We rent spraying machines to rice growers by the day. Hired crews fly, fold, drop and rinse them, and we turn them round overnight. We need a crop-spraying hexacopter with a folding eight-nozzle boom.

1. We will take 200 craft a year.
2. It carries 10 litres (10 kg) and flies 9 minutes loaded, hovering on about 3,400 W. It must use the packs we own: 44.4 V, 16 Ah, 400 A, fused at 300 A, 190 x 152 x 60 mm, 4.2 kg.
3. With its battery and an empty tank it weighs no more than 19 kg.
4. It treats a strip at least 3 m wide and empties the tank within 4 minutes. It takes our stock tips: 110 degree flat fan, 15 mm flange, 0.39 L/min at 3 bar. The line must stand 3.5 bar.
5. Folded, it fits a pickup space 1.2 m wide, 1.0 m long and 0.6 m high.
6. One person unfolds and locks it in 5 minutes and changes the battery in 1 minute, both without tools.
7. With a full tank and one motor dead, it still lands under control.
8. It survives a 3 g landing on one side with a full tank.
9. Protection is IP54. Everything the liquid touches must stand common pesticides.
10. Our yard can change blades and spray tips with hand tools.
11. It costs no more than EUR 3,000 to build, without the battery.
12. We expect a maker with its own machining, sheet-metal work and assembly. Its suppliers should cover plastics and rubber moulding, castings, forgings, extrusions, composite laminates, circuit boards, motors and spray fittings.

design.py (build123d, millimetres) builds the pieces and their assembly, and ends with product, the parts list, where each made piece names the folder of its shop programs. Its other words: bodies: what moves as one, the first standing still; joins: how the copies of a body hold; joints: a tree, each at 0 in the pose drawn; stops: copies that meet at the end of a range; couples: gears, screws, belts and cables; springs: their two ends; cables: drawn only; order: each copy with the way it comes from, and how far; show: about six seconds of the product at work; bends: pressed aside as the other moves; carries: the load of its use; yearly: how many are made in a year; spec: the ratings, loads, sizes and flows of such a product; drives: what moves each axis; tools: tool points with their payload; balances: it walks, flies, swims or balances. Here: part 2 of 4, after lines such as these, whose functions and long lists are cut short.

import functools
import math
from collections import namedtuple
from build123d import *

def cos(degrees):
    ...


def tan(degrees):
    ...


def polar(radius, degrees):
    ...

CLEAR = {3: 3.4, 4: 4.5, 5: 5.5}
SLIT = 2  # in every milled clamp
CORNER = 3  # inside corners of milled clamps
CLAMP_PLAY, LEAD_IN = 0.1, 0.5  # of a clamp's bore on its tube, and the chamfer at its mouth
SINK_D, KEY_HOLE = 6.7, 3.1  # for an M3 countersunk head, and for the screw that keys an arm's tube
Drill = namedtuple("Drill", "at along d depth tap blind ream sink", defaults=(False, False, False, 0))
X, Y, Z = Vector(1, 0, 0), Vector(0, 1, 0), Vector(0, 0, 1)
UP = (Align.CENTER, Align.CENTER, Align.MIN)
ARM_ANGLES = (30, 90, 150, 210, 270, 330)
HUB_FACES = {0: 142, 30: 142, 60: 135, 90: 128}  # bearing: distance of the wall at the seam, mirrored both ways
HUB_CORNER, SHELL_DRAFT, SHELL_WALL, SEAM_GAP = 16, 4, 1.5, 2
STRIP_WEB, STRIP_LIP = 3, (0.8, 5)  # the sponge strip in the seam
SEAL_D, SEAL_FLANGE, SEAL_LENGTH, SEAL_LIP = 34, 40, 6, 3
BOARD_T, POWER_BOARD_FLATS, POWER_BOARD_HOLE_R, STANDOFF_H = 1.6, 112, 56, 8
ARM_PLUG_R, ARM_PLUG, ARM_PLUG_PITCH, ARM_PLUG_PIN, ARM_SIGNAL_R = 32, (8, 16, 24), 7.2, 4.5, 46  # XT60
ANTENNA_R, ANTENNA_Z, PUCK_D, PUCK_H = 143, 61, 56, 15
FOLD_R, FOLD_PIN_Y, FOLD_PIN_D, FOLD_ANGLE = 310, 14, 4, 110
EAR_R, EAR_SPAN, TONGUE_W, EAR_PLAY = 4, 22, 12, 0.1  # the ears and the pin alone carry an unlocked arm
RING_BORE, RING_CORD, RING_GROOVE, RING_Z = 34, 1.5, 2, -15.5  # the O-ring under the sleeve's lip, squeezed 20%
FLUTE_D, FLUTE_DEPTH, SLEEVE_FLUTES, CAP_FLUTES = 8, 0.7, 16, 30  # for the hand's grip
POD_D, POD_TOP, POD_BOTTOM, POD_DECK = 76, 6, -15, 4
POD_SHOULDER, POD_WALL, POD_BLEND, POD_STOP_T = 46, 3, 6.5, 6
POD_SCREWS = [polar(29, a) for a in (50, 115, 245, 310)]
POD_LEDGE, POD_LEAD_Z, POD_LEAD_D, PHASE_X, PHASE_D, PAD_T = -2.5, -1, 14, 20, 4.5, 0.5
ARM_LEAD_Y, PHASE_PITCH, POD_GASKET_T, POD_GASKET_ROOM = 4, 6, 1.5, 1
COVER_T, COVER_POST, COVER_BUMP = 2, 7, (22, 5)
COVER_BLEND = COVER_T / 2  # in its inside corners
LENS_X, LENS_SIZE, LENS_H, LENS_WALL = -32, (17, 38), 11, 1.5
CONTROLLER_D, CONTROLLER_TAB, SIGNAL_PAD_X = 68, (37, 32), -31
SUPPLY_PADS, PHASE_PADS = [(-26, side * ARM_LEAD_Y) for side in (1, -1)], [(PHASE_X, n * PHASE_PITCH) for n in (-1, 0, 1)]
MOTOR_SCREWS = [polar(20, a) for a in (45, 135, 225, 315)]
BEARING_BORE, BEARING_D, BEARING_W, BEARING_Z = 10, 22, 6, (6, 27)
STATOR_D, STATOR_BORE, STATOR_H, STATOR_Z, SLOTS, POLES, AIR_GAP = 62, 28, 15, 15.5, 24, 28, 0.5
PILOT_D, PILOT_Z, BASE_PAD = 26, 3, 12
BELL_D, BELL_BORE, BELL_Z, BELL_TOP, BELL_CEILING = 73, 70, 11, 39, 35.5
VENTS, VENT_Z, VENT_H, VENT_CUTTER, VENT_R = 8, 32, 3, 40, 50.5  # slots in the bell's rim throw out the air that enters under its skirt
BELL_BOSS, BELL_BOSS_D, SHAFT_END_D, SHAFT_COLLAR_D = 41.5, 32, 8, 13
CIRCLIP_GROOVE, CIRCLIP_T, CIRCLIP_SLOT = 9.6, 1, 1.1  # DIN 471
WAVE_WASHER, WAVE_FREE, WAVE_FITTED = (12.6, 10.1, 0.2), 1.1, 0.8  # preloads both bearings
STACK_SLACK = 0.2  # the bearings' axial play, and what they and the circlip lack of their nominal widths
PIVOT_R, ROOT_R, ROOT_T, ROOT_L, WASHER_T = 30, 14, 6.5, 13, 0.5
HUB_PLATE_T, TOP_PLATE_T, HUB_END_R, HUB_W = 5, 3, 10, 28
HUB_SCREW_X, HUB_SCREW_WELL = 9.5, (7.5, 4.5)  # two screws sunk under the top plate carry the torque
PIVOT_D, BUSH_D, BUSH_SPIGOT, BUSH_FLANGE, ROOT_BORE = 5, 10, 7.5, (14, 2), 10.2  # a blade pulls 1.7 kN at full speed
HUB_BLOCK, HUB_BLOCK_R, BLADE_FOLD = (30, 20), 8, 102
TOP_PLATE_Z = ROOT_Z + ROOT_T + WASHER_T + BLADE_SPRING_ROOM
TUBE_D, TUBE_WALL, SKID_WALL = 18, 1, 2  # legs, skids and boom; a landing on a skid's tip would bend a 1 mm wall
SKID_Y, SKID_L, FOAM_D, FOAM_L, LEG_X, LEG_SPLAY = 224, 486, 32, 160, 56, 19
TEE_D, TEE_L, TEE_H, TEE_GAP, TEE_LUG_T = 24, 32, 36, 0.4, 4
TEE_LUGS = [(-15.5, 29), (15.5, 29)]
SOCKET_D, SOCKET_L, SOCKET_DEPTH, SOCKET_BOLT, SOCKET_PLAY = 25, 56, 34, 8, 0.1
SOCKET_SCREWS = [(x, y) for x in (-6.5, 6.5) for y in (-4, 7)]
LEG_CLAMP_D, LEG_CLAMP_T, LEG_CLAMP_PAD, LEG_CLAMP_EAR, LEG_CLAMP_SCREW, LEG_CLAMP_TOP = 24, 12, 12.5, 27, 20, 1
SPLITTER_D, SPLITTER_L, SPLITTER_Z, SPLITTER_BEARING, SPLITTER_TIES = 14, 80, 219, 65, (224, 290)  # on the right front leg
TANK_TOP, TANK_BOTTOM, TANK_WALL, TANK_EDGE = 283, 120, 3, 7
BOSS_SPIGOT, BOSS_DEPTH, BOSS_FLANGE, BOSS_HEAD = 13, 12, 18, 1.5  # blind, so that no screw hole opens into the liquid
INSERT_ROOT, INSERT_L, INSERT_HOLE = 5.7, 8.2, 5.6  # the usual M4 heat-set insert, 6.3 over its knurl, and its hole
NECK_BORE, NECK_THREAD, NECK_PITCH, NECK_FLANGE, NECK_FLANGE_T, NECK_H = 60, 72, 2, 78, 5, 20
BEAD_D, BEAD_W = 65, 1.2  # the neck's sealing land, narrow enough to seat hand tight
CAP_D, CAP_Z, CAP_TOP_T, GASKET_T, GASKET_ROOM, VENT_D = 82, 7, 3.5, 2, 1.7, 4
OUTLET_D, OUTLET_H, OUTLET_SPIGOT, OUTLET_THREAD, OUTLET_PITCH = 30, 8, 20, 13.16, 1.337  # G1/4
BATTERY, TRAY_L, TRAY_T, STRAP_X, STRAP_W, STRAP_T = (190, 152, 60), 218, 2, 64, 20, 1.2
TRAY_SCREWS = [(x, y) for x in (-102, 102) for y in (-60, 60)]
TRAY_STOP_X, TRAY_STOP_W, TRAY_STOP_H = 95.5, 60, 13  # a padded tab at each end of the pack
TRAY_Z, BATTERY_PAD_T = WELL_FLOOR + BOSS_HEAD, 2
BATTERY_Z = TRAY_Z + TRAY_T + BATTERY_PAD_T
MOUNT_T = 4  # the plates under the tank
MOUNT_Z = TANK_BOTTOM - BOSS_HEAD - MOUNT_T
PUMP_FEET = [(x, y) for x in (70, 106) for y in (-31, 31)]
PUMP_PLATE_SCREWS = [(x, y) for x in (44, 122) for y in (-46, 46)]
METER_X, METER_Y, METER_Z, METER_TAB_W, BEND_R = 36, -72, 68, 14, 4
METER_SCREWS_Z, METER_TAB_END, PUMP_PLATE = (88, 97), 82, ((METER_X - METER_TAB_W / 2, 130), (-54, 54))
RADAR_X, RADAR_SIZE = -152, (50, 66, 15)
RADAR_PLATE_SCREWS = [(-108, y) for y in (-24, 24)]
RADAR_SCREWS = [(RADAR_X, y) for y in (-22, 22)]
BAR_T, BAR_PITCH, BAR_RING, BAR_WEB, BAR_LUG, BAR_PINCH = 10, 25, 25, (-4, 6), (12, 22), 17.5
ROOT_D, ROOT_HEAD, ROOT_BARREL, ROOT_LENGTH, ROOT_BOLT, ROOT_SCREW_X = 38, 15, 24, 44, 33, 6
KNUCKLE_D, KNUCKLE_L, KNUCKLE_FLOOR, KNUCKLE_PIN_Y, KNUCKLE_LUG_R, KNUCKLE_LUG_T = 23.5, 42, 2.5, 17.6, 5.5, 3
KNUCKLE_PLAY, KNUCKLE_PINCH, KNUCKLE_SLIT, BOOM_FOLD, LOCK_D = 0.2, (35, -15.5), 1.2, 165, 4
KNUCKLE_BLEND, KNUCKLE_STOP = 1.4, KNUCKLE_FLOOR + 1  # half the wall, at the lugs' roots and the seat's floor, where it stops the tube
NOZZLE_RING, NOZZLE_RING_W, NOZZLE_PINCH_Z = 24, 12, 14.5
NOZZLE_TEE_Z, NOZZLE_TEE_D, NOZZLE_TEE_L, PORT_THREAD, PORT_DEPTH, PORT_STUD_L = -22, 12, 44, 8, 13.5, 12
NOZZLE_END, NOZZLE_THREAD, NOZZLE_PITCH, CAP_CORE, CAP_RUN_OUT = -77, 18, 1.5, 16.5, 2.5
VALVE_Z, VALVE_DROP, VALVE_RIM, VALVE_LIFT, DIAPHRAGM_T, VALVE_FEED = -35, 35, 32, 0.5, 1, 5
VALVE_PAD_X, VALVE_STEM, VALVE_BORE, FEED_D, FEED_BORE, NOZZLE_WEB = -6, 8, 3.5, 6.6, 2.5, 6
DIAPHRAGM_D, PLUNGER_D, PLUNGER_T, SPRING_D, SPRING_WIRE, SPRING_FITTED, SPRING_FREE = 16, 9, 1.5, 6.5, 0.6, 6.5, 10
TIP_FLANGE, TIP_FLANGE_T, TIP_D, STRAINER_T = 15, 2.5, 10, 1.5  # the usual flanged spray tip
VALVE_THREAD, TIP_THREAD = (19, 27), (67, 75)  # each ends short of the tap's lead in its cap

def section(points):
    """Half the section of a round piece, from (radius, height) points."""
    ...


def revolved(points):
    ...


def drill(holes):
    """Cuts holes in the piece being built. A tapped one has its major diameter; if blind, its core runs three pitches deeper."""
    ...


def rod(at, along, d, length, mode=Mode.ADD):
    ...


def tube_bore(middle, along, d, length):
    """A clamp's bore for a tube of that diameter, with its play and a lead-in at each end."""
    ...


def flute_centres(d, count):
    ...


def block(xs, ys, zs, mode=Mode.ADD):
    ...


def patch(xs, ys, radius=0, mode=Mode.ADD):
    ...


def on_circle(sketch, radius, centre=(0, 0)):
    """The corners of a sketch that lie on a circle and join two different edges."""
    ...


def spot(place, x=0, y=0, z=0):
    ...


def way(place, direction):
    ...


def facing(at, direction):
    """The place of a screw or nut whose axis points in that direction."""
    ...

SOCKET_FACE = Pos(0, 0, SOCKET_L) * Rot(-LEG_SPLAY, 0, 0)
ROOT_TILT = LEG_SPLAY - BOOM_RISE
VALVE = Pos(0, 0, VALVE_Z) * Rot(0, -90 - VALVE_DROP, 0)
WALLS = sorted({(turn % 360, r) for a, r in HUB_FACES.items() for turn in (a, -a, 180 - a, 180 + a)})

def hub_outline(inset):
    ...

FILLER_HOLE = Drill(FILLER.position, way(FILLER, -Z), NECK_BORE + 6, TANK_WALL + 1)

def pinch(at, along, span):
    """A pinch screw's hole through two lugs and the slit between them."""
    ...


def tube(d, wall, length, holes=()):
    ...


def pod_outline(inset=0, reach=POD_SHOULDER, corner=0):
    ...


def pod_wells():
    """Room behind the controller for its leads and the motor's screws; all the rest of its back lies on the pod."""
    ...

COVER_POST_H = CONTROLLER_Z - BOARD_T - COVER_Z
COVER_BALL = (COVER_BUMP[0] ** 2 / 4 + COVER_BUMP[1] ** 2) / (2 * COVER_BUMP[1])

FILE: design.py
def make_pod_gasket():
    with BuildPart() as gasket:
        with BuildSketch():
            add(pod_outline())
            add(pod_outline(POD_WALL, corner=4.5), mode=Mode.SUBTRACT)
        extrude(amount=POD_GASKET_T)
    return gasket.part


def make_pod_cover():
    """z = 0 is the face that carries the gasket; the posts set its squeeze."""
    with BuildPart() as cover:
        extrude(pod_outline(), -COVER_T)
        with Locations((0, 0, COVER_BALL - COVER_BUMP[1] - COVER_T)):
            Sphere(COVER_BALL)
            Sphere(COVER_BALL - COVER_T, mode=Mode.SUBTRACT)
        split(bisect_by=Plane.XY, keep=Keep.BOTTOM)
        foot, lip = cover.edges().filter_by(GeomType.CIRCLE).filter_by(lambda e: e.is_closed).sort_by(Axis.Z)
        fillet(foot, COVER_BLEND)
        fillet(lip, COVER_BLEND + COVER_T)
        with Locations(*POD_SCREWS):
            Cone(COVER_POST / 2 + 0.2, COVER_POST / 2, COVER_POST_H, align=UP)
        fillet(cover.edges(Select.LAST).filter_by(GeomType.CIRCLE).group_by(Axis.Z)[0], COVER_BLEND)
        with BuildSketch():
            with Locations((LENS_X, 0)):
                RectangleRounded(LENS_SIZE[0] + 0.2, LENS_SIZE[1] + 0.2, 7.1)
        extrude(amount=-COVER_T, mode=Mode.SUBTRACT)
        with Locations(*[(x, y, -COVER_T) for x, y in POD_SCREWS]):
            Cone(1.9, 1.7, COVER_POST_H + COVER_T, align=UP, mode=Mode.SUBTRACT)
    return cover.part


def lens_body(inset):
    with BuildPart() as body:
        with BuildSketch():
            RectangleRounded(LENS_SIZE[0] - 2 * inset, LENS_SIZE[1] - 2 * inset, 7 - inset)
        extrude(amount=inset - LENS_H, taper=2)
        fillet(body.edges().group_by(Axis.Z)[0], 5 - inset)
    return body.part


def make_lamp_lens():
    with BuildPart() as lens:
        with BuildSketch():
            RectangleRounded(LENS_SIZE[0] + 4, LENS_SIZE[1] + 4, 9)
            RectangleRounded(LENS_SIZE[0] - 2 * LENS_WALL, LENS_SIZE[1] - 2 * LENS_WALL, 7 - LENS_WALL, mode=Mode.SUBTRACT)
        extrude(amount=LENS_WALL)
        add(lens_body(0))
        add(lens_body(LENS_WALL), mode=Mode.SUBTRACT)
    return lens.part


def controller_outline():
    with BuildSketch() as outline:
        Circle(CONTROLLER_D / 2)
        patch((-CONTROLLER_TAB[0], 0), (-CONTROLLER_TAB[1] / 2, CONTROLLER_TAB[1] / 2), 2)  # carries the lamps
        fillet(on_circle(outline, CONTROLLER_D / 2), 2)
        with Locations(*POD_SCREWS):
            Circle(1.6, mode=Mode.SUBTRACT)
    return outline.sketch


def make_motor_controller():
    with BuildPart() as board:
        extrude(controller_outline(), BOARD_T)
    return board.part


def make_thermal_pad():
    """Insulates the controller from the pod and passes its heat on."""
    with BuildPart() as pad:
        with BuildSketch():
            Circle(CONTROLLER_D / 2 + 0.5)
            add(pod_wells(), mode=Mode.SUBTRACT)
            with Locations(*POD_SCREWS):
                Circle(CLEAR[3] / 2, mode=Mode.SUBTRACT)
        extrude(amount=PAD_T)
    return pad.part


# ==== Motor, in the pod's frame
BASE_TOP = BEARING_Z[1] + BEARING_W
BASE_UNDER = [(PILOT_D / 2 - 0.42, PILOT_Z), (PILOT_D / 2 - 0.02, PILOT_Z + 0.4), (PILOT_D / 2 - 0.02, POD_TOP), (33, POD_TOP), (33, POD_TOP + 2)]
BASE_OVER = [(STATOR_BORE / 2 - 0.52, BASE_TOP), (STATOR_BORE / 2 - 0.02, BASE_TOP - 0.5), (STATOR_BORE / 2 - 0.02, STATOR_Z), (16, STATOR_Z), (16, BASE_PAD),
             (25, BASE_PAD), (25, POD_TOP + 2), (33, POD_TOP + 2)]
BASE_WAIST, BEARING_SEAT, JOURNAL = 19.5, BEARING_D - 0.01, BEARING_BORE - 0.01  # the outer rings are pressed, the shaft slides in
BASE_LOWER_SEAT = [(BEARING_D / 2 + 0.4, PILOT_Z), (BEARING_SEAT / 2, PILOT_Z + 0.4), (BEARING_SEAT / 2, BEARING_Z[0] + BEARING_W),
                   (BASE_WAIST / 2, BEARING_Z[0] + BEARING_W)]
BASE_UPPER_SEAT = [(BEARING_D / 2 + 0.4, BASE_TOP), (BEARING_SEAT / 2, BASE_TOP - 0.4), (BEARING_SEAT / 2, BEARING_Z[1]), (BASE_WAIST / 2, BEARING_Z[1])]
BASE_HOLES = [Drill((x, y, POD_TOP), Z, 4, BASE_PAD - POD_TOP + 1, tap=True) for x, y in MOTOR_SCREWS]
BASE_HOLES += [Drill((x, y, POD_TOP), Z, PHASE_D, BASE_PAD - POD_TOP + 1) for x, y in PHASE_PADS]


def make_motor_base():
    with BuildPart() as base:
        revolve(section(BASE_UNDER[:-1] + BASE_OVER[::-1] + BASE_UPPER_SEAT + BASE_LOWER_SEAT[::-1]), Axis.Z)
        drill(BASE_HOLES)
    return base.part


MAGNET_TOP, MAGNET_RING_T = STATOR_Z + STATOR_H + 0.5, 1.5
BELL_OUTSIDE = [(BELL_BOSS_D / 2, BELL_BOSS), (BELL_BOSS_D / 2, BELL_TOP), (BELL_D / 2 - 1.5, BELL_TOP), (BELL_D / 2, BELL_TOP - 1.5), (BELL_D / 2, BELL_Z)]
BELL_INSIDE = [(BELL_BORE / 2 + 0.5, BELL_Z), (BELL_BORE / 2, BELL_Z + 0.5), (BELL_BORE / 2, MAGNET_TOP), (BELL_BORE / 2 - MAGNET_RING_T, MAGNET_TOP),
               (BELL_BORE / 2 - MAGNET_RING_T, BELL_CEILING), (SHAFT_END_D / 2 + 0.4, BELL_CEILING), (SHAFT_END_D / 2, BELL_CEILING + 0.4),
               (SHAFT_END_D / 2, BELL_BOSS)]
BELL_HOLES = [Drill((x, 0, BELL_BOSS), -Z, 4, BELL_BOSS - BELL_CEILING + 1, tap=True) for x in (-HUB_SCREW_X, HUB_SCREW_X)]


def make_motor_bell():
    with BuildPart() as bell:
        revolve(section(BELL_OUTSIDE + BELL_INSIDE), Axis.Z)
        with Locations((0, 0, VENT_Z)), PolarLocations(VENT_R, VENTS):
            Cylinder(VENT_CUTTER / 2, VENT_H, align=UP, mode=Mode.SUBTRACT)
        drill(BELL_HOLES)
    return bell.part


SHAFT_BOTTOM, SHAFT_TOP, SHAFT_PRESS, COLLAR_Z = 3, 47, 0.03, BASE_TOP + WAVE_FITTED - STACK_SLACK
SHAFT_LOWER = [(BEARING_BORE / 2 - 0.5, SHAFT_BOTTOM), (JOURNAL / 2, SHAFT_BOTTOM + 0.5), (JOURNAL / 2, COLLAR_Z), (SHAFT_COLLAR_D / 2, COLLAR_Z),
               (SHAFT_COLLAR_D / 2, BELL_CEILING)]
SHAFT_UPPER = [((SHAFT_END_D + SHAFT_PRESS) / 2 - 0.5, SHAFT_TOP), ((SHAFT_END_D + SHAFT_PRESS) / 2, SHAFT_TOP - 0.5),
               ((SHAFT_END_D + SHAFT_PRESS) / 2, BELL_CEILING)]
CIRCLIP_SEAT = (BEARING_Z[0] - CIRCLIP_T, BEARING_Z[0] - CIRCLIP_T + CIRCLIP_SLOT)  # the circlip bears on the lower flank
SHAFT_HOLE = Drill((0, 0, SHAFT_TOP), -Z, 4, 11, True, True)


def make_motor_shaft():
    with BuildPart() as shaft:
        revolve(section([(0, SHAFT_BOTTOM), *SHAFT_LOWER, *SHAFT_UPPER[::-1], (0, SHAFT_TOP)]), Axis.Z)
        with BuildSketch(Plane.XZ):
            patch((CIRCLIP_GROOVE / 2, BEARING_BORE), CIRCLIP_SEAT)
        revolve(axis=Axis.Z, mode=Mode.SUBTRACT)
        drill([SHAFT_HOLE])
    return shaft.part


# ==== Propeller
def hub_plan():
    lean = math.degrees(math.acos((HUB_W / 2 - HUB_END_R) / PIVOT_R))
    wide, narrow = polar(HUB_W / 2, lean), Vector(polar(HUB_END_R, lean)) + X * PIVOT_R
    half = [(narrow.X, narrow.Y), wide, (-wide[0], wide[1]), (-narrow.X, narrow.Y)]
    with BuildSketch() as plan:
        Polygon(*half, *[(-x, -y) for x, y in half], align=None)
        Circle(HUB_W / 2)
        with Locations((PIVOT_R, 0), (-PIVOT_R, 0)):
            Circle(HUB_END_R)
    return plan.sketch


HUB_SCREW_WELLS = [Drill((x, 0, TOP_PLATE_Z), -Z, *HUB_SCREW_WELL) for x in (-HUB_SCREW_X, HUB_SCREW_X)]
PROP_HUB_HOLES = ([Drill(well.at, -Z, CLEAR[4], TOP_PLATE_Z - BELL_BOSS + 1) for well in HUB_SCREW_WELLS]
                  + [Drill((x, 0, BELL_BOSS + HUB_PLATE_T), -Z, BUSH_D - 0.03, HUB_PLATE_T + 1, ream=True) for x in (-PIVOT_R, PIVOT_R)]
                  + [Drill((0, 0, TOP_PLATE_Z), -Z, SHAFT_END_D + 0.1, TOP_PLATE_Z - BELL_BOSS + 1, ream=True)])
PROP_PLATE_HOLES = [Drill((x, 0, TOP_PLATE_T), -Z, BUSH_SPIGOT, TOP_PLATE_T + 1, ream=True) for x in (-PIVOT_R, PIVOT_R)]


def make_propeller_hub():
    with BuildPart() as hub:
        extrude(Plane.XY.offset(BELL_BOSS) * hub_plan(), HUB_PLATE_T)
        with BuildSketch(Plane.XY.offset(BELL_BOSS + HUB_PLATE_T)):  # its corners stop the folded blades
            RectangleRounded(*HUB_BLOCK, HUB_BLOCK_R)
        extrude(amount=TOP_PLATE_Z - BELL_BOSS - HUB_PLATE_T)
        drill(PROP_HUB_HOLES + HUB_SCREW_WELLS)
    return hub.part


def propeller_plate_blank():
    with BuildSketch() as blank:
        add(hub_plan())
        Circle(CLEAR[4] / 2, mode=Mode.SUBTRACT)
    return blank.sketch


def make_propeller_plate():
    with BuildPart() as plate:
        extrude(propeller_plate_blank(), TOP_PLATE_T)
        drill(PROP_PLATE_HOLES)
    return plate.part


BUSH_SHOULDER, SPIGOT_R = TOP_PLATE_Z - BELL_BOSS, (BUSH_SPIGOT - 0.03) / 2
BUSH_TOP = BUSH_SHOULDER + TOP_PLATE_T - 0.3
BUSH_OUTSIDE = [(SPIGOT_R - 0.3, BUSH_TOP), (SPIGOT_R, BUSH_TOP - 0.3), (SPIGOT_R, BUSH_SHOULDER), (BUSH_D / 2 - 0.3, BUSH_SHOULDER),
                (BUSH_D / 2, BUSH_SHOULDER - 0.5), (BUSH_D / 2, 0), (BUSH_FLANGE[0] / 2, 0), (BUSH_FLANGE[0] / 2, -BUSH_FLANGE[1])]
BUSH_HOLE = Drill((0, 0, BUSH_TOP), -Z, PIVOT_D, BUSH_TOP + BUSH_FLANGE[1] + 1, tap=True)


def make_blade_bush():
    """The blade's pivot pin, in double shear: pressed into the hub from below and fitted in the top plate, which its screw clamps hard on its shoulder."""
    with BuildPart() as bush:
        revolve(section([(0, BUSH_TOP), *BUSH_OUTSIDE, (0, -BUSH_FLANGE[1])]), Axis.Z)
        drill([BUSH_HOLE])
    return bush.part


# ==== Landing gear
def tube_seat(mouth, floor):
    r, lead = (TUBE_D + SOCKET_PLAY) / 2, math.copysign(0.5, floor - mouth)
    return [(r + 0.5, mouth), (r, mouth + lead), (r, floor), (0, floor)]


SOCKET_TOP = SOCKET_L + 5
SOCKET_OUTSIDE = [(SOCKET_D / 2 - 1, 0), (SOCKET_D / 2, 1), (SOCKET_D / 2, SOCKET_TOP)]
SOCKET_HOLES = [Drill(spot(SOCKET_FACE, x, y), way(SOCKET_FACE, -Z), 3, 8.5, True, True) for x, y in SOCKET_SCREWS]
SOCKET_BOLT_HOLE = Drill((SOCKET_D / 2, 0, SOCKET_BOLT), -X, 3.2, SOCKET_D + 1)


def make_leg_socket():
    with BuildPart() as socket:
        revolve(section(SOCKET_OUTSIDE + [(0, SOCKET_TOP)] + tube_seat(0, SOCKET_DEPTH)[::-1]), Axis.Z)
        split(bisect_by=Plane(SOCKET_FACE), keep=Keep.BOTTOM)
        drill(SOCKET_HOLES + [SOCKET_BOLT_HOLE])
    return socket.part


def make_tee_half():
    """x runs along the skid and y up the leg; two of them grip both."""
    with BuildPart() as tee:
        rod((-TEE_L / 2, 0, 0), X, TEE_D, TEE_L)
        rod((0, 0, 0), Y, TEE_D - 0.4, TEE_H)
        with BuildSketch():
            with Locations((0, TEE_LUGS[0][1])):
                SlotCenterToCenter(2 * TEE_LUGS[1][0], 9)
        extrude(amount=TEE_GAP + TEE_LUG_T, taper=1)
        Cone(4.7, 4.2, TEE_D / 2 + 0.5, align=UP)
        rod((-TEE_L, 0, 0), X, TUBE_D, 2 * TEE_L, Mode.SUBTRACT)
        rod((0, 0, 0), Y, TUBE_D, 2 * TEE_H, Mode.SUBTRACT)
        for at, normal in (((TEE_L / 2, 0, 0), (1, 0, 0.02)), ((-TEE_L / 2, 0, 0), (-1, 0, 0.02))):  # draft on the skid's ends
            with Locations(Plane(at, x_dir=Y, z_dir=normal)):
                Box(TEE_D + 2, 2 * TEE_D, 2, align=UP, mode=Mode.SUBTRACT)
        split(bisect_by=Plane((0, TEE_H, 0), z_dir=(0, 1, 0.02)), keep=Keep.BOTTOM)
        split(bisect_by=Plane.XY.offset(TEE_GAP))
        with Locations((0, 0), *TEE_LUGS):
            Cylinder(CLEAR[3] / 2, TEE_D, align=UP, mode=Mode.SUBTRACT)
    return tee.part


LEG_CLAMP_HOLE = Drill((LEG_CLAMP_SCREW, LEG_CLAMP_TOP, 0), -Y, CLEAR[4], LEG_CLAMP_TOP + LEG_CLAMP_PAD + 1)
LEG_CLAMP_SLIT_Y = -4


def make_leg_clamp():
    """One screw draws it shut on the leg and holds the tank, the plug or the filter on its pad."""
    with BuildPart() as clamp:
        with BuildSketch() as outline:
            Circle(LEG_CLAMP_D / 2)
            patch((-6, LEG_CLAMP_EAR), (-LEG_CLAMP_PAD, LEG_CLAMP_TOP), 1)
            fillet([v for v in on_circle(outline, LEG_CLAMP_D / 2) if v.X > 0], CORNER)
            Polygon((0, 0), polar(LEG_CLAMP_D / 2, 220), (-5.8, 0.4 - LEG_CLAMP_PAD), align=None)
            patch((0, LEG_CLAMP_EAR + 1), (LEG_CLAMP_SLIT_Y - SLIT / 2, LEG_CLAMP_SLIT_Y + SLIT / 2), mode=Mode.SUBTRACT)
        extrude(amount=LEG_CLAMP_T / 2, both=True)
        tube_bore((0, 0, 0), Z, TUBE_D, LEG_CLAMP_T)
        drill([LEG_CLAMP_HOLE])
    return clamp.part


# ==== Tank fittings
NECK_MOUTH = [((BEAD_D - BEAD_W) / 2, NECK_H), (NECK_BORE / 2, NECK_H - 1.5)]
NECK_OUTSIDE = [((BEAD_D + BEAD_W) / 2, NECK_H), (NECK_THREAD / 2, NECK_H - 2.3), (NECK_THREAD / 2, NECK_FLANGE_T + 4),
                (NECK_THREAD / 2 - 1.5, NECK_FLANGE_T + 4),
                (NECK_THREAD / 2 - 1.5, NECK_FLANGE_T), (NECK_FLANGE / 2, NECK_FLANGE_T), (NECK_FLANGE / 2, 0)]
NECK_SPIGOT = [(FILLER_HOLE.d / 2 - 0.55, -TANK_WALL), (FILLER_HOLE.d / 2 - 0.05, 0.5 - TANK_WALL), (FILLER_HOLE.d / 2 - 0.05, 0)]


def make_filler_neck():
    with BuildPart() as neck:
        revolve(section([*NECK_MOUTH[::-1], *NECK_OUTSIDE, *NECK_SPIGOT[::-1], (NECK_BORE / 2, -TANK_WALL)]), Axis.Z)
    return neck.part


CAP_CEILING = NECK_H + GASKET_ROOM
CAP_CROWN = CAP_CEILING + CAP_TOP_T
CAP_OUTSIDE = [(13, CAP_CROWN + 2), (16, CAP_CROWN), (CAP_D / 2 - 2, CAP_CROWN), (CAP_D / 2, CAP_CROWN - 2), (CAP_D / 2, CAP_Z)]
CAP_RELIEF, CAP_FLUTE_L = CAP_CEILING - 4, 12


def make_filler_cap():
    with BuildPart() as cap:
        revolve(section([(VENT_D / 2, CAP_CROWN + 2), *CAP_OUTSIDE, (NECK_THREAD / 2, CAP_Z), (NECK_THREAD / 2, CAP_RELIEF),
                         (NECK_THREAD / 2 + 0.2, CAP_RELIEF),
                         (NECK_THREAD / 2 + 0.2, CAP_CEILING), (VENT_D / 2, CAP_CEILING)]), Axis.Z)
        with Locations(*[(x, y, CAP_CROWN - CAP_FLUTE_L) for x, y in flute_centres(CAP_D, CAP_FLUTES)]):
            Cylinder(FLUTE_D / 2, CAP_FLUTE_L, align=UP, mode=Mode.SUBTRACT)
    return cap.part


def make_cap_gasket():
    with BuildPart() as gasket:
        with BuildSketch():
            Circle(NECK_THREAD / 2)
            Circle(NECK_BORE / 2 - 1, mode=Mode.SUBTRACT)
        extrude(amount=GASKET_T)
    return gasket.part


OUTLET_OUTSIDE = [(OUTLET_SPIGOT / 2 - 0.55, -TANK_WALL), (OUTLET_SPIGOT / 2 - 0.05, 0.5 - TANK_WALL), (OUTLET_SPIGOT / 2 - 0.05, 0), (OUTLET_D / 2, 0),
                  (OUTLET_D / 2, OUTLET_H)]


def make_outlet_boss():
    with BuildPart() as boss:
        revolve(section([(OUTLET_THREAD / 2, -TANK_WALL), *OUTLET_OUTSIDE, (OUTLET_THREAD / 2, OUTLET_H)]), Axis.Z)
    return boss.part


BOSS_R = BOSS_SPIGOT / 2 + 0.04  # tight in the tank's wall, so that spigot and flange both weld
BOSS_OUTSIDE = [(BOSS_FLANGE / 2, BOSS_HEAD), (BOSS_FLANGE / 2, 0), (BOSS_R, 0), (BOSS_R, LEAD_IN - BOSS_DEPTH), (BOSS_R - LEAD_IN, -BOSS_DEPTH)]
BOSS_HOLE = Drill((0, 0, BOSS_HEAD), -Z, INSERT_HOLE, INSERT_L + 1, blind=True)


def make_insert_boss():
    with BuildPart() as boss:
        revolve(section([(0, BOSS_HEAD), *BOSS_OUTSIDE, (0, -BOSS_DEPTH)]), Axis.Z)
        drill([BOSS_HOLE])
    return boss.part


TRAY_BEND_X = TRAY_STOP_X - TRAY_T  # the tabs are bent to a radius of one thickness


def battery_tray_flat(tab_end):
    with BuildSketch() as flat:
        RectangleRounded(TRAY_L, BATTERY[1], 8)
        for side in (1, -1):
            patch((side * (TRAY_BEND_X - 4), side * TRAY_L), (-TRAY_STOP_W / 2 - 4, TRAY_STOP_W / 2 + 4), 2, Mode.SUBTRACT)  # bend relief
        Rectangle(2 * tab_end, TRAY_STOP_W)
        with GridLocations(16, 70, 7, 2):
            SlotOverall(50, 8, rotation=90, mode=Mode.SUBTRACT)
        with Locations(*TRAY_SCREWS):
            Circle(CLEAR[4] / 2, mode=Mode.SUBTRACT)
    return flat.sketch


def make_battery_tray():
    with BuildPart() as tray:
        extrude(battery_tray_flat(TRAY_BEND_X), TRAY_T)
        with BuildSketch(Plane.XZ):
            with Locations((TRAY_BEND_X, 2 * TRAY_T)):
                Circle(2 * TRAY_T)
                Circle(TRAY_T, mode=Mode.SUBTRACT)
            patch((TRAY_BEND_X, TRAY_L), (0, 2 * TRAY_T), mode=Mode.INTERSECT)
            patch((TRAY_STOP_X, TRAY_STOP_X + TRAY_T), (2 * TRAY_T, TRAY_STOP_H))
            mirror(about=Plane.YZ)
        extrude(amount=TRAY_STOP_W / 2, both=True)
    return tray.part


def make_battery_pad():
    with BuildPart() as pad:
        with BuildSketch():
            RectangleRounded(2 * TRAY_BEND_X - 2, BATTERY[1], 4)
            RectangleRounded(BATTERY[0] - 76, BATTERY[1] - 60, 8, mode=Mode.SUBTRACT)
        extrude(amount=BATTERY_PAD_T)
    return pad.part


def make_stop_pad():
    with BuildPart() as pad:
        with BuildSketch():
            patch((2 * TRAY_T, TRAY_STOP_H), (-TRAY_STOP_W / 2, TRAY_STOP_W / 2), 2)
        extrude(amount=BATTERY_PAD_T)
    return pad.part


PUMP_PLATE_HOLES = [Drill((x, y, MOUNT_T), -Z, 4, MOUNT_T + 1, tap=True) for x, y in PUMP_FEET]
PUMP_PLATE_HOLES += [Drill((METER_X, METER_Y, z - MOUNT_Z), Y, 3, MOUNT_T + 1, tap=True) for z in METER_SCREWS_Z]
TAB_ROOT = METER_Y + MOUNT_T + BEND_R


def pump_plate_flat(tab_end):
    with BuildSketch() as flat:
        patch(*PUMP_PLATE, 6)
        patch((PUMP_PLATE[0][0], METER_X + METER_TAB_W / 2), (tab_end, 0))
        fillet([v for v in flat.vertices() if abs(v.Y - PUMP_PLATE[1][0]) < 1e-4 and v.X < METER_X + METER_TAB_W], 3)
        patch((48, 96), (-18, 18), 6, Mode.SUBTRACT)
        with Locations(*PUMP_PLATE_SCREWS):
            Circle(CLEAR[4] / 2, mode=Mode.SUBTRACT)
    return flat.sketch


def make_pump_plate():
    with BuildPart() as plate:
        extrude(pump_plate_flat(TAB_ROOT), MOUNT_T)
        with BuildSketch(Plane.YZ.offset(PUMP_PLATE[0][0])):  # the tab for the flow meter
            with Locations((TAB_ROOT, -BEND_R)):
                Circle(BEND_R + MOUNT_T)
                Circle(BEND_R, mode=Mode.SUBTRACT)
            patch((METER_Y, TAB_ROOT), (-BEND_R, MOUNT_T), mode=Mode.INTERSECT)
            patch((METER_Y, METER_Y + MOUNT_T), (METER_TAB_END - MOUNT_Z, -BEND_R))
        extrude(amount=METER_TAB_W)
        drill(PUMP_PLATE_HOLES)
    return plate.part


def make_radar_plate():
    with BuildPart() as plate:
        with BuildSketch():
            patch((RADAR_X - 18, RADAR_PLATE_SCREWS[0][0] + 7), (-32, 32), 6)
            with Locations(*RADAR_PLATE_SCREWS):
                Circle(CLEAR[4] / 2, mode=Mode.SUBTRACT)
            with Locations(*RADAR_SCREWS):
                Circle(CLEAR[3] / 2, mode=Mode.SUBTRACT)
        extrude(amount=MOUNT_T)
    return plate.part


# ==== Boom
BAR_HOLES = [Drill((x, BAR_WEB[0], 0), Y, CLEAR[3], BAR_WEB[1] - BAR_WEB[0] + 1) for x in (-ROOT_SCREW_X, ROOT_SCREW_X)]
BAR_PINCHES = [facing((side * (LEG_X + BAR_LUG[0] / 2), -BAR_PINCH, 0), X * side) for side in (1, -1)]
BAR_HOLES += [hole for screw in BAR_PINCHES for hole in pinch(screw.position, way(screw, -Z), BAR_LUG[0])]


def make_boom_bar():
    with BuildPart() as bar:
        with BuildSketch() as outline:
            patch((-LEG_X, LEG_X), BAR_WEB)
            for x in (-LEG_X, LEG_X):
                with Locations((x, 0)):
                    Circle(BAR_RING / 2)
                patch((x - BAR_LUG[0] / 2, x + BAR_LUG[0] / 2), (-BAR_LUG[1], 0), 1)
            fillet(on_circle(outline, BAR_RING / 2, (LEG_X, 0)) + on_circle(outline, BAR_RING / 2, (-LEG_X, 0)), CORNER)
            for x in (-LEG_X, LEG_X):
                patch((x - SLIT / 2, x + SLIT / 2), (-BAR_LUG[1] - 1, 0), mode=Mode.SUBTRACT)
        extrude(amount=BAR_T / 2, both=True)
        for x in (-LEG_X, LEG_X):
            tube_bore((x, 0, 0), Z, TUBE_D, BAR_T)
        drill(BAR_HOLES)
    return bar.part


ROOT_AXIS = Rot(-90 - ROOT_TILT, 0, 0)  # the boom socket's place on its seat
ROOT_FACE = ROOT_AXIS.inverse() * Rot(90, 0, 0)  # the seat, seen from the socket
ROOT_SCREWS = [(x, y) for x in (-ROOT_SCREW_X, ROOT_SCREW_X) for y in (-BAR_PITCH / 2, BAR_PITCH / 2)]
ROOT_BACK = -4
ROOT_OUTSIDE = [(ROOT_BARREL / 2 - 1, ROOT_LENGTH), (ROOT_BARREL / 2, ROOT_LENGTH - 1), (ROOT_BARREL / 2, ROOT_HEAD + 5), (ROOT_D / 2, ROOT_HEAD - 1),
                (ROOT_D / 2, ROOT_BACK)]

ROOT_HOLES = [Drill(spot(ROOT_FACE, x, y), way(ROOT_FACE, -Z), 3, 7.5, True, True) for x, y in ROOT_SCREWS]
ROOT_BOLT_HOLE = Drill((ROOT_BARREL / 2, 0, ROOT_BOLT), -X, 3.2, ROOT_BARREL + 1)


def make_boom_socket():
    with BuildPart() as socket:
        revolve(section(ROOT_OUTSIDE + [(0, ROOT_BACK)] + tube_seat(ROOT_LENGTH, ROOT_HEAD)[::-1]), Axis.Z)
        split(bisect_by=Plane(ROOT_FACE), keep=Keep.BOTTOM)
        drill(ROOT_HOLES + [ROOT_BOLT_HOLE])
    return socket.part


KNUCKLE_HIGH = KNUCKLE_PLAY / 2 + 2 * KNUCKLE_LUG_T  # half the height of the four lugs at the pivot, which bear on each other in pairs
KNUCKLE_LUGS = (KNUCKLE_PLAY / 2, -KNUCKLE_HIGH)
KNUCKLE_RIB, LOCK_LUG_T, PINCH_HEAD, PINCH_BOSS = (6, 9), 3, 3.6, 9


def pinch_boss(at, along):
    """A lug for a pinch screw's head and a boss for its thread, on each side of a slit."""
    at, along = Vector(at), Vector(along)
    with Locations(Plane(at, z_dir=along)):
        Cone(3.9, 3.7, PINCH_HEAD, align=UP)
    with Locations(Plane(at, z_dir=-along)):
        Cone(3.9, 3.3, PINCH_BOSS, align=UP)
    rod(at, along, 3.2, 2 * PINCH_HEAD, Mode.SUBTRACT)
    rod(at, -along, 2.3, PINCH_BOSS + 1, Mode.SUBTRACT)


def knuckle_core():
    """The tube's seat and the slit."""
    with BuildPart() as core:
        add(Rot(0, 90, 0) * revolved(tube_seat(KNUCKLE_L, KNUCKLE_FLOOR) + [(0, KNUCKLE_L)]))
        fillet(core.edges().filter_by(GeomType.CIRCLE).sort_by(Axis.X)[0], KNUCKLE_BLEND)
        block((KNUCKLE_L / 2, KNUCKLE_L + KNUCKLE_FLOOR), (-KNUCKLE_D, 0), (-KNUCKLE_SLIT / 2, KNUCKLE_SLIT / 2))
    return core.part


def lug_roots(knuckle):
    """The edges along which the lugs stand on the barrel; those between the pivot's lugs stay square for the other half."""
    def is_root(edge):
        middle = edge @ 0.5
        in_fork = middle.Y > 0 and middle.X < KNUCKLE_RIB[0] + 0.01 and abs(middle.Z + KNUCKLE_LUG_T / 2) < KNUCKLE_LUG_T
        return 0.01 < middle.X < KNUCKLE_L - 0.01 and abs(middle.Y) > TUBE_D / 2 and not in_fork

    barrel = knuckle.faces().sort_by(SortBy.AREA)[-1]
    return barrel.edges().filter_by(is_root)


def make_boom_knuckle():
    """Two of them, one turned over, make a fold: the pivot is at +y, the lock pin at -y."""
    stop = [(x, KNUCKLE_PIN_Y + x * tan(90 - BOOM_FOLD / 2)) for x in KNUCKLE_RIB]
    lugs = [(z, KNUCKLE_PIN_Y, KNUCKLE_LUG_T) for z in KNUCKLE_LUGS] + [(KNUCKLE_PLAY / 2, -KNUCKLE_PIN_Y, LOCK_LUG_T)]
    with BuildPart() as knuckle:
        rod((0, 0, 0), X, KNUCKLE_D, KNUCKLE_L)
        for z, y, thick in lugs:
            with BuildSketch(Plane.XY.offset(z)):
                if y > 0:
                    Polygon((0, y), (0, 8), (KNUCKLE_RIB[1], 8), stop[1], stop[0], align=None)
                else:
                    Polygon((0, y), (3.5, y - 4.2), (18, -9), (0, -9), align=None)
            extrude(amount=thick)
        with BuildSketch(Plane.XY.offset(-KNUCKLE_HIGH)):  # the ribs of both halves meet when the boom is folded
            Polygon((KNUCKLE_RIB[0], 8), (KNUCKLE_RIB[1], 8), stop[1], stop[0], align=None)
        extrude(amount=KNUCKLE_HIGH + KNUCKLE_LUG_T + KNUCKLE_PLAY / 2)
        block((KNUCKLE_PINCH[0] - 3.5, KNUCKLE_PINCH[0] + 3.5), (KNUCKLE_PINCH[1], -9), (-PINCH_HEAD, PINCH_HEAD))
        fillet(lug_roots(knuckle), KNUCKLE_BLEND)
        for z, y, thick in lugs:
            rod((0, y, z), Z, 2 * KNUCKLE_LUG_R, thick)
        for y, z, along in ((KNUCKLE_PIN_Y, KNUCKLE_LUGS[0] + KNUCKLE_LUG_T, Z), (-KNUCKLE_PIN_Y, KNUCKLE_PLAY / 2, -Z)):  # room for the other half's lugs
            rod((0, y, z), along, 2 * (KNUCKLE_LUG_R + KNUCKLE_PLAY), KNUCKLE_LUG_T, Mode.SUBTRACT)
        pinch_boss((*KNUCKLE_PINCH, 0), Z)
        add(knuckle_core(), mode=Mode.SUBTRACT)
        for y in (KNUCKLE_PIN_Y, -KNUCKLE_PIN_Y):
            rod((0, y, -KNUCKLE_D / 2), Z, LOCK_D + 0.2, KNUCKLE_D, Mode.SUBTRACT)
    return knuckle.part


# ==== Nozzle: the boom runs along x through its ring
def taper(place, start, end, d0, d1, mode=Mode.ADD):
    with Locations(place * Pos(0, 0, start)):
        Cone(d0 / 2, d1 / 2, end - start, align=UP, mode=mode)


NOZZLE_PORTS = [Pos(0, 0, NOZZLE_TEE_Z) * Rot(0, a, 0) for a in (90, -90)]
NOZZLE_DOWN = Rot(180, 0, 0)
FEED = Pos(VALVE_FEED, 0, 0)
VALVE_PAD = VALVE.inverse() * Pos(VALVE_PAD_X, 0, VALVE_Z) * Rot(0, -90, 0)  # the welded face, seen from the valve


def port_core(port):
    half = NOZZLE_TEE_L / 2
    with BuildPart() as core:
        add(port * revolved([(0, 0), (2.4, 0), (2.9, half), (0, half)]))
    return core.part


def outlet_core():
    """The strainer's chamber and the bore above it."""
    return NOZZLE_DOWN * revolved([(0, -VALVE_Z - 1), (2.3, -VALVE_Z - 1), (2.5, 52), (4.7, 55), (5, -NOZZLE_END), (0, -NOZZLE_END)])


def valve_core():
    """The ring round the seat, the feed to it, and the bore through the seat."""
    with BuildPart() as core:
        revolve(section([(0, 5), (VALVE_BORE / 2, 5), (2, VALVE_RIM), (3.2, VALVE_RIM), (3.35, 22), (6.65, 22), (6.8, VALVE_RIM), (6.8, VALVE_RIM + 1),
                         (0, VALVE_RIM + 1)]), Axis.Z)
        taper(FEED, 8, 23, FEED_BORE, 3.1)
    return core.part


def make_valve_housing():
    """The anti-drip valve's seat; it is welded to the nozzle body."""
    with BuildPart() as housing:
        revolve(section([(0, 0), (VALVE_STEM / 2, 0), (VALVE_STEM / 2, VALVE_THREAD[0] - 3), *[(NOZZLE_THREAD / 2, z) for z in VALVE_THREAD],
                         (DIAPHRAGM_D / 2, VALVE_THREAD[1] + 1), (DIAPHRAGM_D / 2, VALVE_RIM), (0, VALVE_RIM)]), Axis.Z)
        rod(FEED.position, Z, FEED_D, VALVE_THREAD[0] + 1)
        split(bisect_by=Plane(VALVE_PAD))
        add(valve_core(), mode=Mode.SUBTRACT)
    return housing.part


NOZZLE_HOLES = [Drill(spot(VALVE, z=9), way(VALVE, -Z), VALVE_BORE, 7.5), Drill(spot(VALVE * FEED, z=12), way(VALVE, -Z), FEED_BORE, 25.5)]
NOZZLE_HOLES += [Drill(spot(port, z=NOZZLE_TEE_L / 2), way(port, -Z), PORT_THREAD, PORT_DEPTH, tap=True, blind=True) for port in NOZZLE_PORTS]


def make_nozzle_body(holes=NOZZLE_HOLES):
    with BuildPart() as body:
        rod((-NOZZLE_RING_W / 2, 0, 0), X, NOZZLE_RING, NOZZLE_RING_W)
        block((-3.5, 3.5), (-PINCH_HEAD, PINCH_HEAD), (TUBE_D / 2, NOZZLE_PINCH_Z))
        pinch_boss((0, 0, NOZZLE_PINCH_Z), -Y)
        block((-NOZZLE_RING_W / 2, NOZZLE_RING_W / 2), (-NOZZLE_WEB / 2, NOZZLE_WEB / 2), (VALVE_Z + 2, -TUBE_D / 2))
        rod((-NOZZLE_TEE_L / 2, 0, NOZZLE_TEE_Z), X, NOZZLE_TEE_D, NOZZLE_TEE_L)
        add(NOZZLE_DOWN * revolved([(0, -VALVE_Z - 3.3), (5.4, -VALVE_Z - 3), (5.4, 48), (7.2, 54), (7.2, 65), *[(NOZZLE_THREAD / 2, z) for z in TIP_THREAD],
                                    (8, TIP_THREAD[1] + 1), (8, -NOZZLE_END), (0, -NOZZLE_END)]))
        block((VALVE_PAD_X, VALVE_PAD_X + 2.8), (-VALVE_STEM / 2, VALVE_STEM / 2), (VALVE_Z - 9.5, NOZZLE_TEE_Z - 3))  # the pad for the valve
        tube_bore((0, 0, 0), X, TUBE_D, NOZZLE_RING_W)
        block((-NOZZLE_RING_W, NOZZLE_RING_W), (-KNUCKLE_SLIT / 2, KNUCKLE_SLIT / 2), (0, NOZZLE_RING), Mode.SUBTRACT)
        for core in [*map(port_core, NOZZLE_PORTS), outlet_core()]:
            add(core, mode=Mode.SUBTRACT)
        drill(holes)
    return body.part


TIP_SEAT, NOZZLE_CAP_RIM, VALVE_CAP_RIM = STRAINER_T + TIP_FLANGE_T, (11.6, -11), (11, 21)


def cap_bore(seat, rim):
    """The core hole at the seat, and the thread from there to the rim."""
    return [(CAP_CORE / 2, seat), (CAP_CORE / 2, seat - CAP_RUN_OUT), (NOZZLE_THREAD / 2, seat - CAP_RUN_OUT), (NOZZLE_THREAD / 2, rim)]


def make_nozzle_cap():
    """z runs down from the nozzle body's end."""
    with BuildPart() as cap:
        revolve(section([NOZZLE_CAP_RIM, (11.3, 3), (9, TIP_SEAT + 2.5), (TIP_D / 2 + 0.2, TIP_SEAT + 2.5), (TIP_D / 2 + 0.2, TIP_SEAT),
                         *cap_bore(TIP_SEAT, NOZZLE_CAP_RIM[1])]), Axis.Z)
        with Locations((0, 0, NOZZLE_CAP_RIM[1])):
            with PolarLocations(11.4, 8):  # grip ribs
                Cone(1.5, 1, 12, align=UP)
    return cap.part


VALVE_SHOULDER = VALVE_RIM + 0.85 * DIAPHRAGM_T
SPRING_FOOT = VALVE_RIM + DIAPHRAGM_T + PLUNGER_T
SPRING_TOP = SPRING_FOOT + SPRING_FITTED


def make_valve_cap():
    with BuildPart() as cap:
        revolve(section([VALVE_CAP_RIM, (10.8, VALVE_SHOULDER + 2), (8.2, VALVE_SHOULDER + 2), (8, SPRING_TOP + 2), (1.65, SPRING_TOP + 2), (1.65, SPRING_TOP),
                         (6, SPRING_TOP), (6.2, VALVE_SHOULDER), *cap_bore(VALVE_SHOULDER, VALVE_CAP_RIM[1])]), Axis.Z)
        with Locations((0, 0, VALVE_CAP_RIM[1])):
            with PolarLocations(10.8, 6):  # grip ribs
                Cone(1.4, 1, 12, align=UP)
    return cap.part


def make_valve_plunger():
    """Its shoulder meets the cap, so that the pump's pressure can't overstretch the diaphragm."""
    shoulder, top = PLUNGER_T + SPRING_FITTED - VALVE_LIFT, PLUNGER_T + SPRING_FITTED + 2
    with BuildPart() as plunger:
        revolve(section([(0, 0), (PLUNGER_D / 2, 0), (PLUNGER_D / 2, PLUNGER_T), (2.3, PLUNGER_T), (2.2, shoulder), (1.5, shoulder), (1.45, top), (0, top)]),
                Axis.Z)
    return plunger.part


def make_valve_diaphragm():
    with BuildPart() as diaphragm:
        Cylinder(DIAPHRAGM_D / 2, DIAPHRAGM_T, align=UP)
    return diaphragm.part


def make_valve_spring():
    return tube(SPRING_D, SPRING_WIRE, SPRING_FITTED)


# ==== Bought parts
HEADS = {"ISO4762": {3: (5.5, 3, 2.5), 4: (7, 4, 3)}, "ISO7380": {3: (5.7, 1.65, 2), 4: (7.6, 2.2, 2.5), 5: (9.5, 2.75, 3)}}  # across, high, key


@functools.cache
def make_screw(kind, d, length):
    across, high, key = HEADS[kind][d]
    crown = [(across / 2, high - 0.3), (across / 2 - 0.3, high)] if kind == "ISO4762" else [(across / 2, 0.25), (0.44 * across, 0.45 * high), (0.33 * across, 0.8 * high), (0.23 * across, high)]
    with BuildPart() as screw:
        revolve(section([(0, -length), (d / 2 - 0.35, -length), (d / 2, 0.35 - length), (d / 2, 0), (across / 2, 0), *crown, (0, high)]), Axis.Z)
        with BuildSketch(Plane.XY.offset(high)):
            RegularPolygon(key / 2, 6, major_radius=False)
        extrude(amount=-0.55 * high, mode=Mode.SUBTRACT)
    return screw.part


@functools.cache
def make_sunk_screw(length):
    """ISO 10642 M3; z = 0 is the top of its head."""
    with BuildPart() as screw:
        revolve(section([(0, -length), (1.2, -length), (1.5, 0.3 - length), (1.5, 1.5 - SINK_D / 2), (SINK_D / 2, 0), (0, 0)]), Axis.Z)
        with BuildSketch():
            RegularPolygon(1, 6, major_radius=False)
        extrude(amount=-1.1, mode=Mode.SUBTRACT)
    return screw.part


def make_tapping_screw():
    with BuildPart() as screw:
        revolve(section([(0, -13), (0.3, -13), (1.45, -10.7), (1.45, 0), (2.75, 0), (2.75, 1.4), (1.8, 2.4), (0, 2.4)]), Axis.Z)
        with Locations((0, 0, 2.4)):
            Box(3, 0.6, 2.4, mode=Mode.SUBTRACT)
            Box(0.6, 3, 2.4, mode=Mode.SUBTRACT)
    return screw.part


def make_lock_nut(d):
    flats, steel, high = {3: (5.5, 2.4, 4), 4: (7, 3.2, 5)}[d]
    with BuildPart() as nut:
        with BuildSketch():
            RegularPolygon(flats / 2, 6, major_radius=False)
        extrude(amount=steel)
        Cylinder(0.47 * flats, high, align=UP)
        Cylinder(d / 2, high, align=UP, mode=Mode.SUBTRACT)
    return nut.part


def make_ring(outside, bore, height):
    return tube(outside, (outside - bore) / 2, height)


def make_disc_spring(outside, bore, thick, free):
    """Drawn at its free height, into what it presses."""
    return revolved([(outside / 2, 0), (outside / 2, thick), (bore / 2, free), (bore / 2, free - thick)])


def make_wave_washer():
    """Three waves, drawn at their fitted height."""
    outside, bore, thick = WAVE_WASHER
    rims = [Edge.make_spline([(*polar(d / 2, a), (WAVE_FITTED - thick) * (1 + cos(3 * a)) / 2) for a in range(0, 360, 10)], periodic=True) for d in (bore, outside)]
    with BuildPart() as washer:
        extrude(Face.make_surface_from_curves(*rims), thick, dir=Z)
    return washer.part


def make_sleeve_ring():
    with BuildPart() as ring:
        Torus((RING_BORE + RING_CORD) / 2, RING_CORD / 2)
    return ring.part


def make_standoff():
    flats = 5.5
    with BuildPart() as standoff:
        Cylinder(0.59 * flats, STANDOFF_H, align=UP)
        chamfer(standoff.edges().filter_by(GeomType.CIRCLE), 0.08 * flats)
        with BuildSketch():
            RegularPolygon(flats / 2, 6, major_radius=False, rotation=30)
        extrude(amount=STANDOFF_H, mode=Mode.INTERSECT)
        Cylinder(1.5, STANDOFF_H, align=UP, mode=Mode.SUBTRACT)
    return standoff.part


def make_fold_pin():
    r = FOLD_PIN_D / 2
    return revolved([(0, 0), (r - 0.3, 0), (r, 0.3), (r, EAR_SPAN - 0.3), (r - 0.3, EAR_SPAN), (0, EAR_SPAN)])


RACEWAY_R = 6.4


def make_bearing_outer():
    r = BEARING_D / 2
    return revolved([(7.2, 0.3), (9.4, 0.3), (9.4, 0), (r - 0.3, 0), (r, 0.3), (r, BEARING_W - 0.3), (r - 0.3, BEARING_W), (9.4, BEARING_W),
                     (9.4, BEARING_W - 0.3), (7.2, BEARING_W - 0.3),
                     (7.2, 4), (RACEWAY_R + 0.05, 4), (RACEWAY_R + 0.05, 2), (7.2, 2)])


def make_bearing_inner():
    r = BEARING_BORE / 2
    return revolved([(r, 0), (6.9, 0), (6.9, 1.98), (RACEWAY_R, 1.98), (RACEWAY_R, 4.02), (6.9, 4.02), (6.9, BEARING_W), (r, BEARING_W)])


def make_circlip():
    inner = CIRCLIP_GROOVE / 2
    with BuildPart() as ring:
        with BuildSketch():
            with Locations((0, 0.36)):
                Circle(inner + 1.44)
            patch((-4.2, 4.2), (-inner - 3.3, -2.9))
            Circle(inner + 3.3, mode=Mode.INTERSECT)
            Circle(inner, mode=Mode.SUBTRACT)
            patch((-1.2, 1.2), (-12, 0), mode=Mode.SUBTRACT)
            with Locations((-2.7, -6), (2.7, -6)):
                Circle(0.75, mode=Mode.SUBTRACT)
        extrude(amount=CIRCLIP_T)
    return ring.part


def make_stator_core():
    with BuildPart() as core:
        with BuildSketch(Plane.XY.offset(STATOR_Z)):
            Circle(STATOR_D / 2)
            Circle(STATOR_D / 2 - 1.4, mode=Mode.SUBTRACT)
            with PolarLocations(STATOR_D / 2 - 1, SLOTS, 180 / SLOTS):
                Rectangle(3, 1.8, mode=Mode.SUBTRACT)
            with PolarLocations(23.5, SLOTS):
                Rectangle(13, 2.2)
            Circle(18)
            Circle(STATOR_BORE / 2, mode=Mode.SUBTRACT)
        extrude(amount=STATOR_H)
    return core.part


WINDING_Z = STATOR_Z - 3


def make_stator_winding():
    with BuildPart() as coil:
        with BuildSketch(Plane.YZ.offset(20)):
            patch((-2.5, 2.5), (WINDING_Z + 0.5, STATOR_Z + STATOR_H + 2.5), 2)
            patch((-1.1, 1.1), (STATOR_Z, STATOR_Z + STATOR_H), mode=Mode.SUBTRACT)
        extrude(amount=9)
    with BuildPart() as winding:
        with PolarLocations(0, SLOTS):
            add(coil.part)
        revolve(section([(18, WINDING_Z), (22.5, WINDING_Z), (22.5, WINDING_Z + 1.8), (18, WINDING_Z + 1.8)]), Axis.Z)  # the coils' connections
    return winding.part


def make_magnet_ring():
    face, back = STATOR_D / 2 + AIR_GAP, BELL_BORE / 2 - MAGNET_RING_T
    with BuildPart() as ring:
        with BuildSketch(Plane.XY.offset(MAGNET_TOP)):
            Circle(BELL_BORE / 2 - 0.025)
            Circle(back, mode=Mode.SUBTRACT)
            with PolarLocations((face + back + 0.2) / 2, POLES):
                Rectangle(back + 0.2 - face, 5.8)
        extrude(amount=-STATOR_H - 1)
    return ring.part


def make_case(length, width, height, edge=2):
    """A cased module standing on z = 0."""
    with BuildPart() as case:
        Box(length, width, height, align=UP)
        fillet(case.edges().filter_by(Axis.Z), edge)
        chamfer(case.edges().group_by(Axis.Z)[-1], edge / 3)
    return case.part


def make_arm_plug():
    with BuildPart() as plug:
        Box(*ARM_PLUG, align=UP)
        chamfer(plug.edges().filter_by(Axis.Z).group_by(Axis.Y)[0], 2.4)  # its key
    return plug.part


def make_antenna():
    with BuildPart() as puck:
        Cylinder(PUCK_D / 2, PUCK_H, align=UP)
        fillet(puck.edges().sort_by(Axis.Z)[-1], 9)
        fillet(puck.edges().sort_by(Axis.Z)[0], 5)
    return puck.part


def make_seam_strip(start):
    """A T-section strip, laid in the seam from the arm at that bearing to the next."""
    def seam_line(inset):
        with BuildSketch() as outline:
            add(hub_outline(inset))
            fillet(outline.vertices(), HUB_CORNER - inset)
        return outline.sketch

    def band(outside, inside):
        with BuildSketch() as ring:
            add(seam_line(outside))
            add(seam_line(inside), mode=Mode.SUBTRACT)
        return ring.sketch

    end, far = start + 360 / len(ARM_ANGLES), 2 * HUB_FACES[0]
    lip, web = band(-STRIP_LIP[0], 0), band(0, SHELL_WALL)
    with BuildPart() as strip:
        extrude(lip, STRIP_LIP[1] / 2, both=True)
        extrude(web, STRIP_WEB / 2, both=True)
        with BuildSketch():
            Polygon((0, 0), polar(far, start), polar(far, end), align=None)
            for a in (start, end % 360):
                with Locations(Rot(0, 0, a)):
                    patch((0, far), (-SEAL_D / 2, SEAL_D / 2), mode=Mode.SUBTRACT)
                    patch((dict(WALLS)[a] - 0.01, far), (-SEAL_FLANGE / 2, SEAL_FLANGE / 2), mode=Mode.SUBTRACT)
        extrude(amount=STRIP_LIP[1], both=True, mode=Mode.INTERSECT)
    return strip.part


def make_grommet(*sizes, panel=SHELL_WALL):
    hole, bore, r = [size / 2 for size in sizes]
    return revolved([(bore, -2), (r - 0.6, -2), (r, -1), (r, 0), (hole, 0), (hole, panel), (r, panel), (r, panel + 1), (r - 0.6, panel + 2), (bore, panel + 2)])


def make_cable_tie(bundle, rider=0):
    """Drawn closed about z, with its head at +y; a hose or plug of the rider's diameter lies in it at -y."""
    reach = (bundle + rider) / 2
    lean = math.degrees(math.asin((bundle - rider) / 2 / reach))
    with BuildPart() as tie:
        with BuildSketch():
            for band, mode in ((1, Mode.ADD), (0, Mode.SUBTRACT)):
                Circle(bundle / 2 + band, mode=mode)
                if rider:
                    (x0, y0), (x1, y1) = polar(bundle / 2 + band, -lean), polar(rider / 2 + band, -lean)
                    Polygon((x0, y0), (-x0, y0), (-x1, y1 - reach), (x1, y1 - reach), align=None, mode=mode)
                    with Locations((0, -reach)):
                        Circle(rider / 2 + band, mode=mode)
        extrude(amount=1.8, both=True)
        block((-2.5, 2.5), (bundle / 2 + 0.2, bundle / 2 + 4), (-2.6, 2.6))
    return tie.part


def make_splitter():
    """With its four plugs mated at z = 0."""
    r = SPLITTER_D / 2
    return revolved([(0, 0), (r - 0.5, 0), (r, 0.5), (r, 28), (r - 0.8, 28), (r - 0.8, 30), (r, 30), (r, SPLITTER_L - 2), (r - 2, SPLITTER_L), (0, SPLITTER_L)])


def make_cord_loop(bundle):
    with BuildPart() as loop:
        Torus(bundle / 2 + 1.5, 1.5)
    return loop.part


def make_tube_plug(wall=TUBE_WALL):
    r, seat = TUBE_D / 2, TUBE_D / 2 - wall + 0.045
    return revolved([(0, 3), (r - 1.2, 3), (r, 1.8), (r, 0), (seat, 0), (seat, -10), (seat - 0.8, -11), (seat - 2, -11), (seat - 2, 0), (0, 0)])


def make_tank_insert():
    """z = 0 is its outer face; the knurl, which melts into the boss, is left off"""
    r = INSERT_ROOT / 2
    return revolved([(2, 0), (r, 0), (r, 0.5 - INSERT_L), (r - 0.5, -INSERT_L), (2, -INSERT_L)])


def make_vent_valve():
    """z = 0 lies on the cap's ceiling."""
    r = VENT_D / 2 + 0.2
    with BuildPart() as valve:
        revolve(section([(0, -7), (0.6, -7), (r, -1), (4, -1), (4, 0), (r, 0), (r, 4.5), (r - 0.4, 5), (1.2, 5), (1.2, -1.5), (0, -5.5)]), Axis.Z)
    return valve.part


def make_outlet_strainer():
    """It stands on the elbow's stud, and comes out with it."""
    with BuildPart() as strainer:
        revolve(section([(2.2, -2), (2.85, -2), (2.85, -7), (5.5, -7), (5.5, -29), (0, -29), (0, -28), (4.5, -28), (4.5, -8), (2.2, -8)]), Axis.Z)
        with Locations((0, 0, -18)):
            Box(12, 3, 18, mode=Mode.SUBTRACT)
            Box(3, 12, 18, mode=Mode.SUBTRACT)
    return strainer.part


def make_battery():
    length, width, height = BATTERY
    with BuildPart() as pack:
        Box(length - 3, width, height, align=UP)
        fillet(pack.edges(), 3)
        with Locations(*[(sx * (length / 2 - 9), sy * (width / 2 - 13), z) for sx in (-1, 1) for sy in (-1, 1) for z in (0, height - 18)]):
            Box(18, 26, 18, align=UP)  # corner guards
        with Locations(*[(0, sy * width / 2, height / 2) for sy in (-1, 1)]):
            Box(2 * STRAP_X - STRAP_W - 4, 2, height - 14, mode=Mode.SUBTRACT)  # windows in the wrap
    return pack.part


def make_battery_strap():
    with BuildPart() as strap:
        with BuildSketch(Plane.YZ):
            patch((-BATTERY[1] / 2 - STRAP_T, BATTERY[1] / 2 + STRAP_T), (-STRAP_T, BATTERY_Z - TRAY_Z + BATTERY[2] + STRAP_T), STRAP_T)
            patch((-BATTERY[1] / 2, BATTERY[1] / 2), (0, BATTERY_Z - TRAY_Z + BATTERY[2]), mode=Mode.SUBTRACT)
        extrude(amount=STRAP_W / 2, both=True)
    return strap.part


PLUG_SPAN, PLUG_MIDDLE = (-25, 50), -10


def make_main_plug():
    """Both halves, mated; z = 0 lies on its clamp."""
    with BuildPart() as plug:
        block((PLUG_SPAN[0], 20), (-16, 16), (2 * PLUG_MIDDLE, 0))
        fillet(plug.edges(), 4)
        with BuildSketch(Plane.YZ.offset(20)):
            patch((-12, 12), (PLUG_MIDDLE - 7, PLUG_MIDDLE + 7), 5)
        extrude(amount=PLUG_SPAN[1] - 20)
        for x in (-4, 3, 10):
            block((x, x + 3), (-11, 11), (2 * PLUG_MIDDLE - 1.2, PLUG_MIDDLE))  # grip ribs
        rod((0, 0, 0), -Z, 4, 9, Mode.SUBTRACT)
    return plug.part
